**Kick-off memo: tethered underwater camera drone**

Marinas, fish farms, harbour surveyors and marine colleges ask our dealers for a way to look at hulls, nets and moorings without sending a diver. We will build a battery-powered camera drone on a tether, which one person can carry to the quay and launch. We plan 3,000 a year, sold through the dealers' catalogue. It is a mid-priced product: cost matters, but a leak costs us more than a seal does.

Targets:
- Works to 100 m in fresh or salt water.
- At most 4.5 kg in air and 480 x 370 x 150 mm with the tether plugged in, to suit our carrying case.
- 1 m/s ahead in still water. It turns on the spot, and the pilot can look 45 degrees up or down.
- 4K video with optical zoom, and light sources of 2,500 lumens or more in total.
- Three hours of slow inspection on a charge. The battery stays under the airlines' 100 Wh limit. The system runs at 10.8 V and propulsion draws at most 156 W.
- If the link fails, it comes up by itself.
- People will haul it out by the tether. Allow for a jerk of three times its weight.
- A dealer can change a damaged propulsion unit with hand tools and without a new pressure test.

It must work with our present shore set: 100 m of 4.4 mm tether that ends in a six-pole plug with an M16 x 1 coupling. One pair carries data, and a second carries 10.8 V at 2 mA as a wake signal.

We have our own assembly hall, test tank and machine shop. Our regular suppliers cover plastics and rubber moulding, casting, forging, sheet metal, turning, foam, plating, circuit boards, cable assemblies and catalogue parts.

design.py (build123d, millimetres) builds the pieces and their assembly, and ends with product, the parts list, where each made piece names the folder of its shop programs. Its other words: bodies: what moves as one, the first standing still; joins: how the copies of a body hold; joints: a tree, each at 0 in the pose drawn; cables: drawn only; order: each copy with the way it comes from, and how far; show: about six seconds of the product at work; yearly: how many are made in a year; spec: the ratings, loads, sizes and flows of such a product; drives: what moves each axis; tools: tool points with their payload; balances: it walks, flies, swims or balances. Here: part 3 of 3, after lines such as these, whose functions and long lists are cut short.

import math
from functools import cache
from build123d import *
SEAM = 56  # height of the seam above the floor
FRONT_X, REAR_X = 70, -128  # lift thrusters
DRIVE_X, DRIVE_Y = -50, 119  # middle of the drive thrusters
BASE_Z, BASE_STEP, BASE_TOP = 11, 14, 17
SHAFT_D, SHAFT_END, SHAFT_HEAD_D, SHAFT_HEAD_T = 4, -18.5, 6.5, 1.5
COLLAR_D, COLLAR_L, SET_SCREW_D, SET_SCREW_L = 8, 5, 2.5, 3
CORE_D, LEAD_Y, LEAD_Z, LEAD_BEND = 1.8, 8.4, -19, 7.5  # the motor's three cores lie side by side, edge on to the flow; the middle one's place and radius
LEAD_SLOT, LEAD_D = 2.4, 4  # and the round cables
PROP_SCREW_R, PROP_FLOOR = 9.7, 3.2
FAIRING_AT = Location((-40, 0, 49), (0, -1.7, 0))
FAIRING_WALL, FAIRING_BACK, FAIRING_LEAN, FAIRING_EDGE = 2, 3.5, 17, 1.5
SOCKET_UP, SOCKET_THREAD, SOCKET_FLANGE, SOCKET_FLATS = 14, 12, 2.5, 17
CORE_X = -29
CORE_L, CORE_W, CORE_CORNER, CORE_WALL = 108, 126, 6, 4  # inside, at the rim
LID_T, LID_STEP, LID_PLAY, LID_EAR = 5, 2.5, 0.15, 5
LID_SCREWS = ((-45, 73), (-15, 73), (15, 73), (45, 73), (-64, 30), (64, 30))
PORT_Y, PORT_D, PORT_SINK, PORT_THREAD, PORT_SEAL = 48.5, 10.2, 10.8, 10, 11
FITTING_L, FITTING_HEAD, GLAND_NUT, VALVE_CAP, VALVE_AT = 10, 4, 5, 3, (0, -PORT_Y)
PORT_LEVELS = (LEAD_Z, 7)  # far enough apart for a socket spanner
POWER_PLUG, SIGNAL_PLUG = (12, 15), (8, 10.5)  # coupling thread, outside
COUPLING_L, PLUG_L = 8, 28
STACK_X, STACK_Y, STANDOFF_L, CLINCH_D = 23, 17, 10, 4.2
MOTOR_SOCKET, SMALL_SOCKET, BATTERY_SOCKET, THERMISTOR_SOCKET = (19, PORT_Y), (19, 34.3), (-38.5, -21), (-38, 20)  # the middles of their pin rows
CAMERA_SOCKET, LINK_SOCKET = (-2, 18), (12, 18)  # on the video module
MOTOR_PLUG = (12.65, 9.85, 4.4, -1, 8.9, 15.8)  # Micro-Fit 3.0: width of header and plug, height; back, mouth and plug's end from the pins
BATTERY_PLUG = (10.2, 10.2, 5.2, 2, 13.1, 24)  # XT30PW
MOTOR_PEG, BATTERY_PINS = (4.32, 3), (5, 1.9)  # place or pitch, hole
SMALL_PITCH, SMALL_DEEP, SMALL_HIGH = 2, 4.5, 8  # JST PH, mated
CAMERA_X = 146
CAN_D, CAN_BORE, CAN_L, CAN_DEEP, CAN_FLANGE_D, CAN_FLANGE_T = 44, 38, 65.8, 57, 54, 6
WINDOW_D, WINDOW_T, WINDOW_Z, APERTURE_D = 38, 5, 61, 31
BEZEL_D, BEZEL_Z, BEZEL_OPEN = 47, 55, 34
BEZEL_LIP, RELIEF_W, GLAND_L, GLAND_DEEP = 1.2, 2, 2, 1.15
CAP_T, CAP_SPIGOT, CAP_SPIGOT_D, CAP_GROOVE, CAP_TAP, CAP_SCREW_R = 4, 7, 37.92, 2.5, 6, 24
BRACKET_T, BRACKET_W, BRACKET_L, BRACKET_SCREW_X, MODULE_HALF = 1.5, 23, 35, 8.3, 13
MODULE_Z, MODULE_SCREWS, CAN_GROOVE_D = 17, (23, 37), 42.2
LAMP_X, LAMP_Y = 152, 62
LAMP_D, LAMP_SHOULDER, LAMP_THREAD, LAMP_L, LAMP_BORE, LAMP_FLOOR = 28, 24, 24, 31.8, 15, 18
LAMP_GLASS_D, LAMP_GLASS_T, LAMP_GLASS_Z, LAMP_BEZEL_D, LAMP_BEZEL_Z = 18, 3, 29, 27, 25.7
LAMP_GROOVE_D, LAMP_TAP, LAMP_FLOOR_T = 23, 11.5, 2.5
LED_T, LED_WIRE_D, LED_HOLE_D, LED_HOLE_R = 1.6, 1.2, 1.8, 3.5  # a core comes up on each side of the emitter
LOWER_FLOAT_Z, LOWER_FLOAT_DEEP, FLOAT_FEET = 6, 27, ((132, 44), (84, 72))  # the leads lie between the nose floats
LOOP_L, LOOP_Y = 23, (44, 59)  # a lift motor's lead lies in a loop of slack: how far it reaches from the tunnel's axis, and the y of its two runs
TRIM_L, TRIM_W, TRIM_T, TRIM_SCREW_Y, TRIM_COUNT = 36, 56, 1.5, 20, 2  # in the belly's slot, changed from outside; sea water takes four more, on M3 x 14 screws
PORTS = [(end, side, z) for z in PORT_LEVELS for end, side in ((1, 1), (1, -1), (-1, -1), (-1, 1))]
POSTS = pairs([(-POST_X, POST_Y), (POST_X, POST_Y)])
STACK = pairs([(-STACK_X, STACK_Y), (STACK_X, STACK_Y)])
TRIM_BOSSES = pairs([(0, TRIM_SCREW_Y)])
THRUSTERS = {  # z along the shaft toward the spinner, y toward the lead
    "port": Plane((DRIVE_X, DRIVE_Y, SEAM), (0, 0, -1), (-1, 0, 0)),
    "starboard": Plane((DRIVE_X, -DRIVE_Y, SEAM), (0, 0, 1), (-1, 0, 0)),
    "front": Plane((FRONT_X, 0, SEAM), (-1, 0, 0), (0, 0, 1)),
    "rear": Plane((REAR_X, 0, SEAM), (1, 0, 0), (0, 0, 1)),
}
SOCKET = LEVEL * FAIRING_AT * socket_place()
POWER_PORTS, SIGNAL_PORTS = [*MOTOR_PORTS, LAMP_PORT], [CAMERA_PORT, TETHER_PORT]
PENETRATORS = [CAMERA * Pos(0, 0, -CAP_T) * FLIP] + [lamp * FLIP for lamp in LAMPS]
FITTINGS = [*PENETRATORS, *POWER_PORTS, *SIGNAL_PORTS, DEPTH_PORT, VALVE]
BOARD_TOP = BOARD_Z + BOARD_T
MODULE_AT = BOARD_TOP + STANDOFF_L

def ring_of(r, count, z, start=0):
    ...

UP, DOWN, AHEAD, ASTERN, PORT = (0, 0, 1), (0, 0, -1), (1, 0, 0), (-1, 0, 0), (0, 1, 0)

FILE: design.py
WHITE, BLACK, GREEN, ANODISED = "white plastic", "black plastic", "#19b419 plastic", "black anodised aluminium"
MOTOR = "frameless brushless outrunner motor 2212, 650 rpm/V, 12 V 8 A, epoxy-dipped to run flooded"
ALLOY, SHEET, STAINLESS = "aluminium 6061-T6", "aluminium 5052-H32", "stainless steel 316"
NITRILE = {"material": "rubber NBR", "finish": "black rubber"}


def made(material, finish, *names, **words):
    return {name: {"folder": name.lower().replace(" ", "_"), "material": material, "finish": finish, **words} for name in names}


def bought(what, material, finish, grams, *threads):
    return {"bought": what, "material": material, "finish": finish, "grams": grams, **({"threads": list(threads)} if threads else {})}


def standard(size, *names, material=STAINLESS, finish="stainless steel"):
    return {name: {"bought": size, "material": material, "finish": finish} for name in names}


def thread(male, d, pitch, start, end):
    """Between two points, or between two heights on the piece's axis."""
    start, end = ((0, 0, p) if isinstance(p, (int, float)) else tuple(p) for p in (start, end))
    return {"male": male, "d": d, "pitch": pitch, "from": start, "to": end}


def taps(d, pitch, places, depth):
    return [thread(False, d, pitch, place.position, place.position - (0, 0, depth)) for place in places]


def copies(name, *numbers):
    return [f"{name}-{n}" for n in numbers]


def upto(name, count):
    return copies(name, *range(1, count + 1))


def put(names, way=None, travel=30):
    names = [names] if isinstance(names, str) else names
    return {"put": names, **({"from": tuple(way), "travel": travel} if way else {})}


def lead(d, *corners, side=1, x=0, cores=1, across=AHEAD, bend=0):
    """Cables along straight runs, rounded at the corners. These are about the seam and that x; side -1 mirrors them. Cores lie side by side, at first along across."""
    points, across = [Vector(px + x, py * side, pz + SEAM) for px, py, pz in corners], Vector(across)
    ways = [(b - a).normalized() for a, b in zip(points, points[1:])]
    stations = [(points[0], ways[0], across)]
    for corner, before, after in zip(points[1:], ways, ways[1:]):
        turn = before.get_angle(after)
        reach = (bend or 3.15 * d) * math.tan(math.radians(turn / 2))
        stations.append((corner - before * reach, before, across))
        across = across.rotate(Axis((0, 0, 0), before.cross(after)), turn)
        stations.append((corner + after * reach, after, across))
    stations.append((points[-1], ways[-1], across))
    stations = [stations[0]] + [b for a, b in zip(stations, stations[1:]) if (b[0] - a[0]).length > 0.2]
    return [{"d": d, "finish": "black rubber", "through": [["hull", tuple(at + beside * d * (k - (cores - 1) / 2)), tuple(way)] for at, way, beside in stations]} for k in range(cores)]


def motor_lead(name, *corners):
    """From the stator's tongue, round behind an arm of the carrier and out through the ring, then by those corners."""
    plane = THRUSTERS[name]
    start = [plane.from_local_coords((0, LEAD_Y, z)) - (0, 0, SEAM) for z in (LEAD_Z + LEAD_BEND, LEAD_Z)]
    return lead(CORE_D, *start, *corners, cores=3, across=plane.y_dir, bend=LEAD_BEND)


def lift_lead(name, tunnel, way):
    """Out of the tunnel, round a loop of slack, and back into its plug."""
    corners = ((0, LOOP_Y[0]), (LOOP_L, LOOP_Y[0]), (LOOP_L, LOOP_Y[1]), (6, LOOP_Y[1]), (-5, PORT_Y))
    return motor_lead(name, *[(tunnel + way * x, -way * y, LOW) for x, y in corners], (CORE_X + way * OUTER, -way * PORT_Y, LOW))


def propeller_of(n):
    return f"{'Right' if n % 2 else 'Left'} propeller-{(n + 1) // 2}"


def thruster_steps(n, plane):
    z = plane.z_dir
    rotor = [put(f"Rotor base-{n}"), put(f"Shaft-{n}", z, 40), put(f"Magnet ring-{n}", -z, 40)]
    guard = [put(f"Guard-{n}", -z), put(f"Guard-{n + 2}", z)] if n <= 2 else []
    return [{"group": f"rotor {n}", "steps": rotor},
            {"group": f"thruster {n}", "steps": [
                put(f"Carrier-{n}"), put(f"Stator-{n}", z, 45), put(f"Upper bush-{n}", z), put(f"Lower bush-{n}", -z), put(f"@rotor {n}", z, 45),
                put(f"Collar-{n}", -z), put(f"Set screw-{n}", -plane.y_dir, 40), put(f"Nose cone-{n}", -z), put(copies("Cone screw", 2 * n - 1, 2 * n), -z),
                put(propeller_of(n), z), put(copies("Propeller screw", 2 * n - 1, 2 * n), z, 40), *guard]}]


def duct_steps(n, way):
    return {"group": f"duct {n}", "steps": [
        put(f"Duct trough-{n}"), put(f"@thruster {n}", way, 45), put(f"Duct cover-{n}", way, 45), put(copies("Duct screw", 3 * n - 2, 3 * n - 1, 3 * n), way, 50)]}


def tunnel_steps(n):
    return {"group": f"tunnel {n}", "steps": [
        put(f"Grille-{2 * n}"), put(f"@thruster {n + 2}", UP, 55), put(f"Grille-{2 * n - 1}", UP, 55),
        put(copies("Grille screw", 4 * n - 3, 4 * n - 2), UP, 70), put(copies("Grille screw", 4 * n - 1, 4 * n), DOWN, 70)]}


def fitting_steps(n, name, way):
    return {"group": f"fitting {n}", "steps": [put(name), put(f"Port seal-{n}", -way, 15)]}


def lamp_steps(n):
    return {"group": f"lamp {n}", "steps": [
        put(f"Lamp body-{n}"), put(f"@fitting {1 + n}", ASTERN), put(copies("Lamp grip", 2 * n - 1, 2 * n), ASTERN),
        *[put(f"{name}-{n}", AHEAD, 45) for name in ("LED", "Lamp lens", "Lamp glass", "Lamp seal", "Lamp cup", "Lamp bezel")]]}


def plug_step(name, place):
    return {"put": [name], "path": [tuple(Plane(place).z_dir * (COUPLING_L + 2)), (0, 0, -place.position.Z - POWER_PLUG[1] / 2)]}


FITTING_NAMES = upto("Penetrator", len(PENETRATORS)) + upto("Power bulkhead", len(POWER_PORTS)) + upto("Signal bulkhead", len(SIGNAL_PORTS)) + ["Depth sensor-1", "Relief valve-1"]
FITTING_WAYS = [Plane(place).z_dir for place in FITTINGS]
FITTING_THREAD = thread(True, PORT_THREAD, 1, 0, -FITTING_L)
SOCKET_WAY, FAIRING_WAY = Plane(SOCKET).z_dir, Plane(FAIRING_AT).z_dir
COUPLING = FITTING_HEAD + 1, FITTING_HEAD + COUPLING_L  # the threads of the leads' plugs, from and to
BOARD_SOCKETS = upto("Motor socket", 4) + upto("Small socket", 2) + upto("Link socket", 2) + ["Battery socket-1", "Thermistor socket-1"]

# Where the leads run
LOW, HIGH = PORT_LEVELS
INNER, OUTER = CORE_L / 2 + CORE_WALL - FITTING_L - 0.3, CORE_L / 2 + CORE_WALL + FITTING_HEAD + PLUG_L - 0.6  # the bulkheads' tails and the plugs' ends
FRONT_PLUG, REAR_PLUG = CORE_X + OUTER, CORE_X - OUTER
DRIVE_LEAD_X, FLANK, CROSSING_X, LID_TOP = DRIVE_X - LEAD_Z, (84.5, -24), 119, 40  # the drive leads pass outboard of the screw posts
UNDER = LEAD_D / 2 - LOWER_FLOAT_Z  # the port lamp's lead passes under the camera's
RIBBON, DROP_X, RISE_X = 1.2, 40.7, 43.8  # in the core
WIRE_Z, SMALL_TOP, ROOF_Z, PACK_TOP = BOARD_TOP + MOTOR_PLUG[2] / 2, BOARD_TOP + SMALL_HIGH, MODULE_AT + 3.6, 0.8
LAMP_ROOM = LAMP_X + FITTING_L

product = {
    "name": "Underwater camera drone",
    "yearly": 3000,
    "pieces": {
        **made("PC-ABS", WHITE, "Lower shell", "Upper shell"),
        **made("PC-ABS", BLACK, "Deck", "Tail pan", "Fairing", "Lamp cup", "Nose cone", "Grille"),
        **made("PC", GREEN, "Duct cover", "Duct trough"),
        **made("PBT-GF30", BLACK, "Guard", "Carrier", "Right propeller", "Left propeller", "Core"),
        **made("foam", "light grey plastic", "Upper nose float", "Lower nose float", "Upper tail float", "Lower tail float", "Pod float", "Starboard pod float"),  # rigid closed-cell PU, not soft
        **made("foam", BLACK, "Battery pad"),
        **made(STAINLESS, "stainless steel", "Shaft", "Trim weight", "Keel weight"),
        **made(ALLOY, ANODISED, "Lid", threads=taps(PORT_THREAD, 1, [Pos(*VALVE_AT, LID_T)], LID_T)),
        **made(ALLOY, ANODISED, "Rotor base", threads=taps(2.5, 0.45, ring_of(PROP_SCREW_R, 2, BASE_TOP), BASE_TOP - BASE_Z)),
        **made(ALLOY, ANODISED, "Camera can", threads=[thread(True, CAN_D, 1, BEZEL_Z + RELIEF_W, CAN_L)]),

        **made(ALLOY, ANODISED, "Camera bezel", threads=[thread(False, CAN_D, 1, BEZEL_Z + 0.2, WINDOW_Z + WINDOW_T - RELIEF_W)]),
        **made(ALLOY, ANODISED, "Camera cap", threads=[thread(False, PORT_THREAD, 1, -CAP_T, CAP_SPIGOT)]),
        **made(ALLOY, ANODISED, "Lamp body", threads=[thread(True, LAMP_THREAD, 1, LAMP_SHOULDER + RELIEF_W, LAMP_L), thread(False, PORT_THREAD, 1, 0, LAMP_TAP)]),
        **made(ALLOY, ANODISED, "Lamp bezel", threads=[thread(False, LAMP_THREAD, 1, LAMP_BEZEL_Z, LAMP_GLASS_Z + LAMP_GLASS_T - RELIEF_W)]),
        **made(ALLOY, "aluminium", "Nut plate"),
        **made(SHEET, "aluminium", "Tray", "Camera bracket"),
        **made("FR4", "green", "Main board"),

        "Stator": bought(MOTOR, "laminated silicon steel, copper, epoxy", "dark grey paint", 30),
        "Magnet ring": bought(MOTOR, "coated steel ring with neodymium magnets", "black paint", 27),
        **dict.fromkeys(("Upper bush", "Lower bush"), bought("flanged plain bush 4 x 5.5 x 4, flange 9.5, plastic, for running under water", "filled PPS plastic with solid lubricant", "dark grey plastic", 0.12)),
        "Collar": bought("shaft collar DIN 705 A 4, stainless", STAINLESS, "stainless steel", 1.4, thread(False, SET_SCREW_D, 0.45, (0, -COLLAR_D / 2, 0), (0, -SHAFT_D / 2, 0))),
        "Penetrator": bought("cable penetrator M10 x 1 with compression gland for 4 mm cable, 30 bar", "aluminium", ANODISED, 4, FITTING_THREAD),
        "Power bulkhead": bought("underwater bulkhead socket with pigtail, 4 poles 10 A, M12 x 1 coupling, M10 x 1 tail, 30 bar", "aluminium", ANODISED, 7, FITTING_THREAD, thread(True, POWER_PLUG[0], 1, *COUPLING)),
        "Power plug": bought("underwater cable plug, potted, 4 poles 10 A, M12 x 1 coupling, 30 bar", "polyurethane, aluminium", BLACK, 7, thread(False, POWER_PLUG[0], 1, *COUPLING)),
        "Signal bulkhead": bought("underwater bulkhead socket with pigtail, 8 poles 2 A, M8 x 1 coupling, M10 x 1 tail, 30 bar", "aluminium", ANODISED, 6, FITTING_THREAD, thread(True, SIGNAL_PLUG[0], 1, *COUPLING)),
        "Signal plug": bought("underwater cable plug, potted, 8 poles 2 A, M8 x 1 coupling, 30 bar", "polyurethane, aluminium", BLACK, 3.5, thread(False, SIGNAL_PLUG[0], 1, *COUPLING)),
        "Relief valve": bought("pressure relief valve M10 x 1, opens outward at 0.5 bar, tight against 30 bar, with vacuum port", "aluminium", ANODISED, 6, FITTING_THREAD),
        "Depth sensor": bought("depth and temperature sensor, 30 bar, 3.3 V I2C, M10 x 1 bulkhead", STAINLESS, "stainless steel", 12, FITTING_THREAD),
        "Battery": bought("lithium-ion battery pack 3S3P 18650, 10.8 V 9 Ah 97 Wh, 30 A, with protection board and thermistor", "lithium-ion cells in shrink sleeve", "blue plastic", 450),
        "Video module": bought("4K video encoder and tether modem module, 5 V 4 W, 64 GB, with heat spreader", "FR4, aluminium", "dark green plastic", 42),
        "Heat pad": bought("thermal gap pad 38 x 28 x 4.5, 3 W/mK, very soft (25 Shore 00)", "silicone", "light blue rubber", 13.5),
        "Board pad": bought("thermal gap pad 60 x 36 x 2.5, 3 W/mK, insulating", "silicone", "light blue rubber", 15),
        "Wing pad": bought("thermal gap pad 48 x 6.5 x 2, 3 W/mK", "silicone", "light blue rubber", 1.8),
        "Motor socket": bought("Micro-Fit 3.0 side-entry board connector 43650-0300 with plug, 3 poles, 8.5 A", "PA6", BLACK, 1.8),
        "Small socket": bought("JST PH top-entry board connector with plug, 4 poles, 2 A", "PA6", WHITE, 0.5),
        "Link socket": bought("JST PH top-entry board connector with plug, 6 poles, 2 A", "PA6", WHITE, 0.7),
        "Thermistor socket": bought("JST PH top-entry board connector with plug, 2 poles, 2 A", "PA6", WHITE, 0.3),
        "Battery socket": bought("XT30PW side-entry board connector with plug, 30 A", "PA6", "yellow plastic", 3),
        "Standoff": bought("brass board spacer M3 x 10, male-female", "brass", "brass", 2.25, thread(True, 3, 0.5, -0.75, -6), thread(False, 3, 0.5, STANDOFF_L, STANDOFF_L - 6)),
        "Camera": bought("4K zoom camera module, 1/1.8 inch sensor, 3.8 to 11.4 mm lens, 5 V 2 W", "aluminium, glass, FR4", BLACK, 55,
                         *[thread(False, 2.5, 0.45, (0, -MODULE_HALF, z), (0, 6 - MODULE_HALF, z)) for z in MODULE_SCREWS]),
        "Camera window": bought("toughened glass window 38 x 5", "glass", "clear", 14),
        "Lamp glass": bought("toughened glass window 18 x 3", "glass", "clear", 1.9),
        "LED": bought("white LED 6 V 10 W 1380 lm on a 14 mm aluminium-core board with two wire holes", "aluminium", "#f4eecb plastic", 1),
        "Lamp lens": bought("collimating lens 15 mm, 60 degrees, notched for the wires", "acrylic", "clear", 1.1),
        "Tether socket": bought("underwater panel socket, 6 poles, M16 x 1 coupling, 17 across flats, M12 x 1 tail with a potted lead, IP68", STAINLESS, "stainless steel", 18,
                                thread(True, SOCKET_THREAD, 1, 0, -FAIRING_BACK - 5), thread(True, 16, 1, SOCKET_FLANGE, 13)),
        "Socket nut": bought("panel nut M12 x 1, 14 across flats, stainless", STAINLESS, "stainless steel", 1.3, thread(False, SOCKET_THREAD, 1, 0, -3)),
        "Tether plug": bought("underwater cable plug, 6 poles, M16 x 1 coupling, IP68", "aluminium", "black paint", 22, thread(False, 16, 1, 3, 13)),
        "Lid seal": bought("O-ring 152 x 2, NBR 70", "rubber NBR", "black rubber", 1.8),
        **standard("ORING 11x1.5", "Port seal", **NITRILE),
        **standard("ORING 37.5x1.5", "Window seal", **NITRILE),
        **standard("ORING 35.5x1.5", "Cap seal", **NITRILE),
        **standard("ORING 17.5x1.5", "Lamp seal", **NITRILE),
        **standard("ORING 42x1.5", "Camera grip", **NITRILE),
        **standard("ORING 23x1.5", "Lamp grip", **NITRILE),
        **standard("TAPPING 2.9x9.5", "Shell screw", "Duct screw", "Grille screw"),
        **standard("TAPPING 2.9x13", "Core screw", "Fairing screw"),
        **standard("TAPPING 2.2x9.5", "Cone screw"),
        **standard("ISO4762 M2.5x8", "Propeller screw", "Cap screw"),
        **standard("ISO4762 M3x8", "Lid screw"),
        "Tray screw": bought("countersunk screw ISO 7046 M3 x 8, cross recess, A4", STAINLESS, "stainless steel", 0.45, thread(True, 3, 0.5, -1.7, -8)),
        **standard("ISO7045 M3x6", "Module screw"),
        **standard("ISO7045 M3x8", "Trim screw"),
        **standard("ISO7045 M2.5x6", "Bracket screw", "Camera screw"),
        **standard("ISO4026 M2.5x3", "Set screw"),
        **standard("ISO2338 2x12", "Dowel"),
        **standard("INSERT M3x6", "Lid insert", "Tray insert", "Trim insert"),
        **standard("STANDOFF M3x4", "Clinch standoff"),
    },
    "bodies": {
        "hull": ["Lower shell-1"],
        **{f"{name} rotor": [f"{piece}-{n}" for piece in ("Magnet ring", "Rotor base", "Shaft", "Collar", "Set screw")] + [propeller_of(n), *copies("Propeller screw", 2 * n - 1, 2 * n)]
           for n, name in enumerate(THRUSTERS, 1)},
    },
    # The magnet rings are bonded with retaining compound. Propeller screws, set screws and the tether socket go in with thread locker, which is not listed
    "joins": [
        *[[f"{a}-{n}", f"{b}-{n}", how] for n in range(1, 5) for a, b, how in (
            ("Stator", "Carrier", "glue"), ("Upper bush", "Carrier", "press"), ("Lower bush", "Carrier", "press"), ("Shaft", "Rotor base", "press"), ("Magnet ring", "Rotor base", "glue"))],
        *[[name, "Core-1", "press"] for name in upto("Lid insert", 2 * len(LID_SCREWS)) + upto("Tray insert", len(POSTS)) + upto("Trim insert", len(TRIM_BOSSES))],  # knurled, and melted in hot
        *[[name, "Tray-1", "press"] for name in upto("Clinch standoff", len(STACK))],  # the sheet flows into a groove under their heads
        *[[name, "Main board-1", "solder"] for name in BOARD_SOCKETS],
        *[[f"LED-{n}", f"Lamp body-{n}", "glue"] for n in (1, 2)],
        ["Tether socket-1", "Fairing-1", "glue"],  # its flange is bedded in epoxy
        *[[name, "Tray-1", "glue"] for name in ("Battery pad-1", "Board pad-1", "Wing pad-1")],
        ["Heat pad-1", "Video module-1", "glue"],
        ["Dowel-1", "Camera can-1", "press"],
    ],
    "joints": [{"name": f"{name} thruster", "type": "hinge", "on": "hull", "moves": f"{name} rotor", "at": tuple(plane.origin), "axis": tuple(plane.z_dir)} for name, plane in THRUSTERS.items()],
    # The motors run flooded, and they and the lamps are cooled by the water: the motors may not run for long in air,
    # and the controller holds each lamp to 0.5 W until the depth sensor reads 0.2 m
    # 650 rpm/V gives 0.0147 N m an ampere: 6.5 A rated, 8 A peak, 6000 rpm under load
    "drives": [{"joint": f"{name} thruster", "by": [f"Stator-{n}", f"Magnet ring-{n}"], "rated": 0.095, "peak": 0.118, "speed": 36000} for n, name in enumerate(THRUSTERS, 1)],
    "tools": [{"on": "Camera window-1", "at": (CAMERA_X + WINDOW_Z + WINDOW_T, 0, SEAM), "payload_kg": 0}],
    "balances": True,

    # Rails, all from the main board:
    #   10.8 V (9 to 12.6), 18 A at most: battery, XT30, 20 A fuse, main switch. It feeds the four motor drives, both lamp drivers and the 5 V converter
    #   5 V, 1.4 A: video module and, through it, the camera          3.3 V, 0.2 A: controllers, shunt amplifiers, motion sensor, depth sensor
    # Each thruster: its own sensorless controller, a 30 A bridge on a shunt, an 8.5 A socket, a 10 A bulkhead and three single 0.75 mm2 cores; no brake or encoder.
    #   The drive cuts each pulse at 8 A and stops a rotor that stays held. From the currents that the drives report, the main controller shares 14.4 A
    #   among them and keeps the two drive motors' net reaction under 0.04 N m, which heels the vehicle 10 degrees
    # Each lamp: a step-down driver, 6 V and 0 to 1.67 A as the controller's DAC sets it, and a two-core lead; both leads end in one plug      Depth sensor: I2C, four cores
    # Tether: one pair for data, passed on to the video module's modem. On a second pair the base's 10.8 V, 2 mA, closes the main switch.
    #   Unplugged, wet or dry, the vehicle is off and the socket's pins are dead. The charging lead has no wake core, and brings 15 V to the charger on the board, which reads the pack's thermistor
    #   Tether, reel and base are left out
    # Stop: there is no button. The controller holds the drives off until the pilot arms them, and when the link is lost; switching the base off or pulling the plug cuts their supply
    # Heat: some 4.5 W pass from the main board through the tray's wing to the lid, at 6 K a watt
    # Each wet unit unplugs outside the closed core. A motor's plug is potted on at the bench, once its cores are through the carrier
    #   The lift motors' leads have 53 mm of slack, so that their plugs can be drawn back and turned to their sockets' keys
    "cables": [
        *motor_lead("port", (DRIVE_LEAD_X, 77, 0), (DRIVE_LEAD_X, *FLANK), (FRONT_X, *FLANK), (FRONT_X, PORT_Y, LOW), (FRONT_PLUG, PORT_Y, LOW)),
        *motor_lead("starboard", *[(x, -y, z) for x, y, z in ((DRIVE_LEAD_X, 77, 0), (DRIVE_LEAD_X, *FLANK), (-106, *FLANK), (REAR_X, 63, LOW), (REAR_X, PORT_Y, LOW), (REAR_PLUG, PORT_Y, LOW))]),
        *lift_lead("front", FRONT_X, 1),
        *lift_lead("rear", REAR_X, -1),
        *lead(LEAD_D, (FRONT_PLUG, PORT_Y, HIGH), (70, PORT_Y, HIGH), (88, PORT_Y, 0.8), (CROSSING_X, PORT_Y, 0.8), (CROSSING_X, 0, 0), (CAMERA_X + MODULE_Z, 0, 0)),
        *lead(LEAD_D, (FRONT_PLUG, PORT_Y + 2.1, HIGH), (68, PORT_Y + 2.1, HIGH), (86, PORT_Y + 4, 0), (125, LAMP_Y, 0), (LAMP_ROOM, LAMP_Y, 0), side=-1),
        *lead(LEAD_D, (FRONT_PLUG, 2.1 - PORT_Y, HIGH), (68, 2.1 - PORT_Y, HIGH), (92, 2.1 - PORT_Y, UNDER), (CROSSING_X, 2.1 - PORT_Y, UNDER), (CROSSING_X, LAMP_Y, UNDER), (137, LAMP_Y, 0), (LAMP_ROOM, LAMP_Y, 0)),
        *[core for side in (1, -1) for pole in (1, -1) for core in lead(
            LED_WIRE_D, *[(LAMP_ROOM + x, LAMP_Y + pole * y, 0) for x, y in ((0, 1), (1.4, 1), (4.5, LED_HOLE_R))], (LAMP_X + LAMP_FLOOR + LED_T, LAMP_Y + pole * LED_HOLE_R, 0), side=side)],
        *lead(LEAD_D, *[SOCKET.position - SOCKET_WAY * k - (0, 0, SEAM) for k in (FAIRING_BACK + 5, 22)], (2, 0, LID_TOP), (21, 0, LID_TOP), (21, -25.4, LID_TOP), (-70, -25.4, LID_TOP),
              (-100, -PORT_Y, LID_TOP - 1), (-114, -PORT_Y, 34), (REAR_PLUG - 14, -PORT_Y, 34), (REAR_PLUG - 14, -PORT_Y, HIGH), (REAR_PLUG, -PORT_Y, HIGH)),

        # inside the core: the motors' single cores, ribbons for the rest, and the battery's two wires
        *[core for end, side, _ in PORTS[:4] for core in lead(
            CORE_D, *[(end * x, PORT_Y, z) for x, z in ((INNER, LOW), (DROP_X, LOW), (DROP_X, WIRE_Z), (MOTOR_SOCKET[0] + MOTOR_PLUG[-1], WIRE_Z))], side=side, x=CORE_X, cores=3, across=PORT)],
        *[core for end, side, _ in PORTS[5:] for core in lead(
            RIBBON, *[(end * x, y, z) for x, y, z in ((INNER, PORT_Y, HIGH), (RISE_X, PORT_Y, HIGH), (RISE_X, PORT_Y, ROOF_Z), (SMALL_SOCKET[0], PORT_Y, ROOF_Z), (*SMALL_SOCKET, ROOF_Z), (*SMALL_SOCKET, SMALL_TOP))],
            side=side, x=CORE_X)],
        *lead(RIBBON, (INNER, PORT_Y, HIGH), (RISE_X, PORT_Y, HIGH), (RISE_X, PORT_Y, ROOF_Z), (CAMERA_SOCKET[0], PORT_Y, ROOF_Z), (CAMERA_SOCKET[0], CAMERA_SOCKET[1] + 2.5, ROOF_Z), x=CORE_X),
        *lead(RIBBON, (*SMALL_SOCKET, SMALL_TOP), (*SMALL_SOCKET, ROOF_Z), (LINK_SOCKET[0], 27, ROOF_Z), (LINK_SOCKET[0], LINK_SOCKET[1] + 2.5, ROOF_Z), x=CORE_X),
        *lead(RIBBON, (THERMISTOR_SOCKET[0], 12, PACK_TOP), (THERMISTOR_SOCKET[0], 12, ROOF_Z), (*THERMISTOR_SOCKET, ROOF_Z), (*THERMISTOR_SOCKET, SMALL_TOP), x=CORE_X),
        *[core for pole in (1, -1) for core in lead(
            2.4, *[(BATTERY_SOCKET[0] + pole * BATTERY_PINS[0] / 2, BATTERY_SOCKET[1] + BATTERY_PLUG[-1] + y, z) for y, z in ((8, PACK_TOP), (8, WIRE_Z), (0, WIRE_Z))], x=CORE_X)],
    ],
    "order": [
        *[step for n, plane in enumerate(THRUSTERS.values(), 1) for step in thruster_steps(n, plane)],
        duct_steps(1, UP), duct_steps(2, DOWN), tunnel_steps(1), tunnel_steps(2),
        *[fitting_steps(n, name, way) for n, (name, way) in enumerate(zip(FITTING_NAMES, FITTING_WAYS), 1)],
        {"group": "board", "steps": [put("Main board-1"), put(BOARD_SOCKETS, UP)]},
        {"group": "tray", "steps": [put("Tray-1"), put(upto("Clinch standoff", 4), DOWN), put("Battery pad-1", DOWN), put(["Board pad-1", "Wing pad-1"], UP)]},
        {"group": "core", "steps": [
            put("Core-1"), put(upto("Lid insert", 2 * len(LID_SCREWS)) + upto("Tray insert", 4), UP, 40), put(upto("Trim insert", 2), DOWN), put(upto("Nut plate", 4), UP, 70),
            *[put(f"@fitting {n}", FITTING_WAYS[n - 1]) for n in range(4, 12)],
            put("Battery-1", UP, 70), put("@tray", UP, 40), put(upto("Tray screw", 4), UP, 40), put("@board", UP), put(upto("Standoff", 4), UP), put("Video module-1", UP),
            put(upto("Module screw", 4), UP), put("Heat pad-1", UP), put("Lid seal-1", UP), put("Lid-1", UP), put(upto("Lid screw", 2 * len(LID_SCREWS)), UP), put("@fitting 12", UP)]},
        {"group": "camera insert", "steps": [
            put("Camera cap-1"), put("Cap seal-1", AHEAD), put("@fitting 1", ASTERN), put("Camera bracket-1", AHEAD), put(upto("Bracket screw", 2), AHEAD, 45),
            put("Camera-1", UP), put(upto("Camera screw", 2), DOWN)]},
        {"group": "camera", "steps": [
            put("Camera can-1"), put(upto("Camera grip", 2), AHEAD, 70), put("Dowel-1", ASTERN), put("Camera window-1", AHEAD), put("Window seal-1", AHEAD), put("Camera bezel-1", AHEAD),
            put("@camera insert", ASTERN, 65), put(upto("Cap screw", 4), ASTERN)]},
        lamp_steps(1), lamp_steps(2),
        {"group": "fairing", "steps": [
            put("Fairing-1"), {"put": ["Socket nut-1"], "path": [tuple(-SOCKET_WAY * 4), tuple(-FAIRING_WAY * 30)]}, put("Tether socket-1", SOCKET_WAY)]},
        {"group": "deck", "steps": [put("Deck-1"), put("@fairing", FAIRING_WAY), put(upto("Fairing screw", 4), -FAIRING_WAY, 60)]},
        # built on its back, so that the plugs are made and all screws driven from the open side
        put("Upper shell-1"), put("@deck", UP, 60), put(["Upper nose float-1", "Upper tail float-1", "Pod float-1", "Starboard pod float-1"], DOWN, 70),
        *[put(f"@{name}", DOWN, 120) for name in ("tunnel 1", "tunnel 2", "core", "duct 1", "duct 2", "camera", "lamp 1", "lamp 2")],
        *[plug_step(f"Signal plug-{n}", place) for n, place in enumerate(SIGNAL_PORTS, 1)], *[plug_step(f"Power plug-{n}", place) for n, place in enumerate(POWER_PORTS, 1)][::-1],
        put(["Lower nose float-1", "Lower tail float-1", *upto("Keel weight", 2)], DOWN, 60), put("Lower shell-1", DOWN, 100), put("Tail pan-1", DOWN, 100),
        put(upto("Shell screw", 20) + upto("Core screw", 6), DOWN, 100), *[put(name, DOWN) for name in upto("Trim weight", TRIM_COUNT)], put(upto("Trim screw", 2), DOWN),
        put("Tether plug-1", SOCKET_WAY),
    ],
    "show": [
        {"light": True, "seconds": 0.5},
        {"move": {"front thruster": -1080, "rear thruster": 1080}, "seconds": 1.5, "steady": True},
        {"move": {"port thruster": -1440, "starboard thruster": 1440, "front thruster": -1440, "rear thruster": 1440}, "seconds": 2, "steady": True},
        {"move": {"port thruster": -2160, "starboard thruster": 720, "front thruster": -2160, "rear thruster": 720}, "seconds": 2, "steady": True},
    ],
    # 156 W is the thrusters' most; 3 hours is at the 30 W of slow work. The plug's load is a jerk of three times the vehicle's weight, not a lasting one: it is carried by its loops
    "spec": {"size": [430, 330, 130], "grams": 3900, "volts": 10.8, "watts": 156, "run_hours": 3, "loads": [{"on": "Tether plug-1", "newtons": 115, "way": UP}]},
}
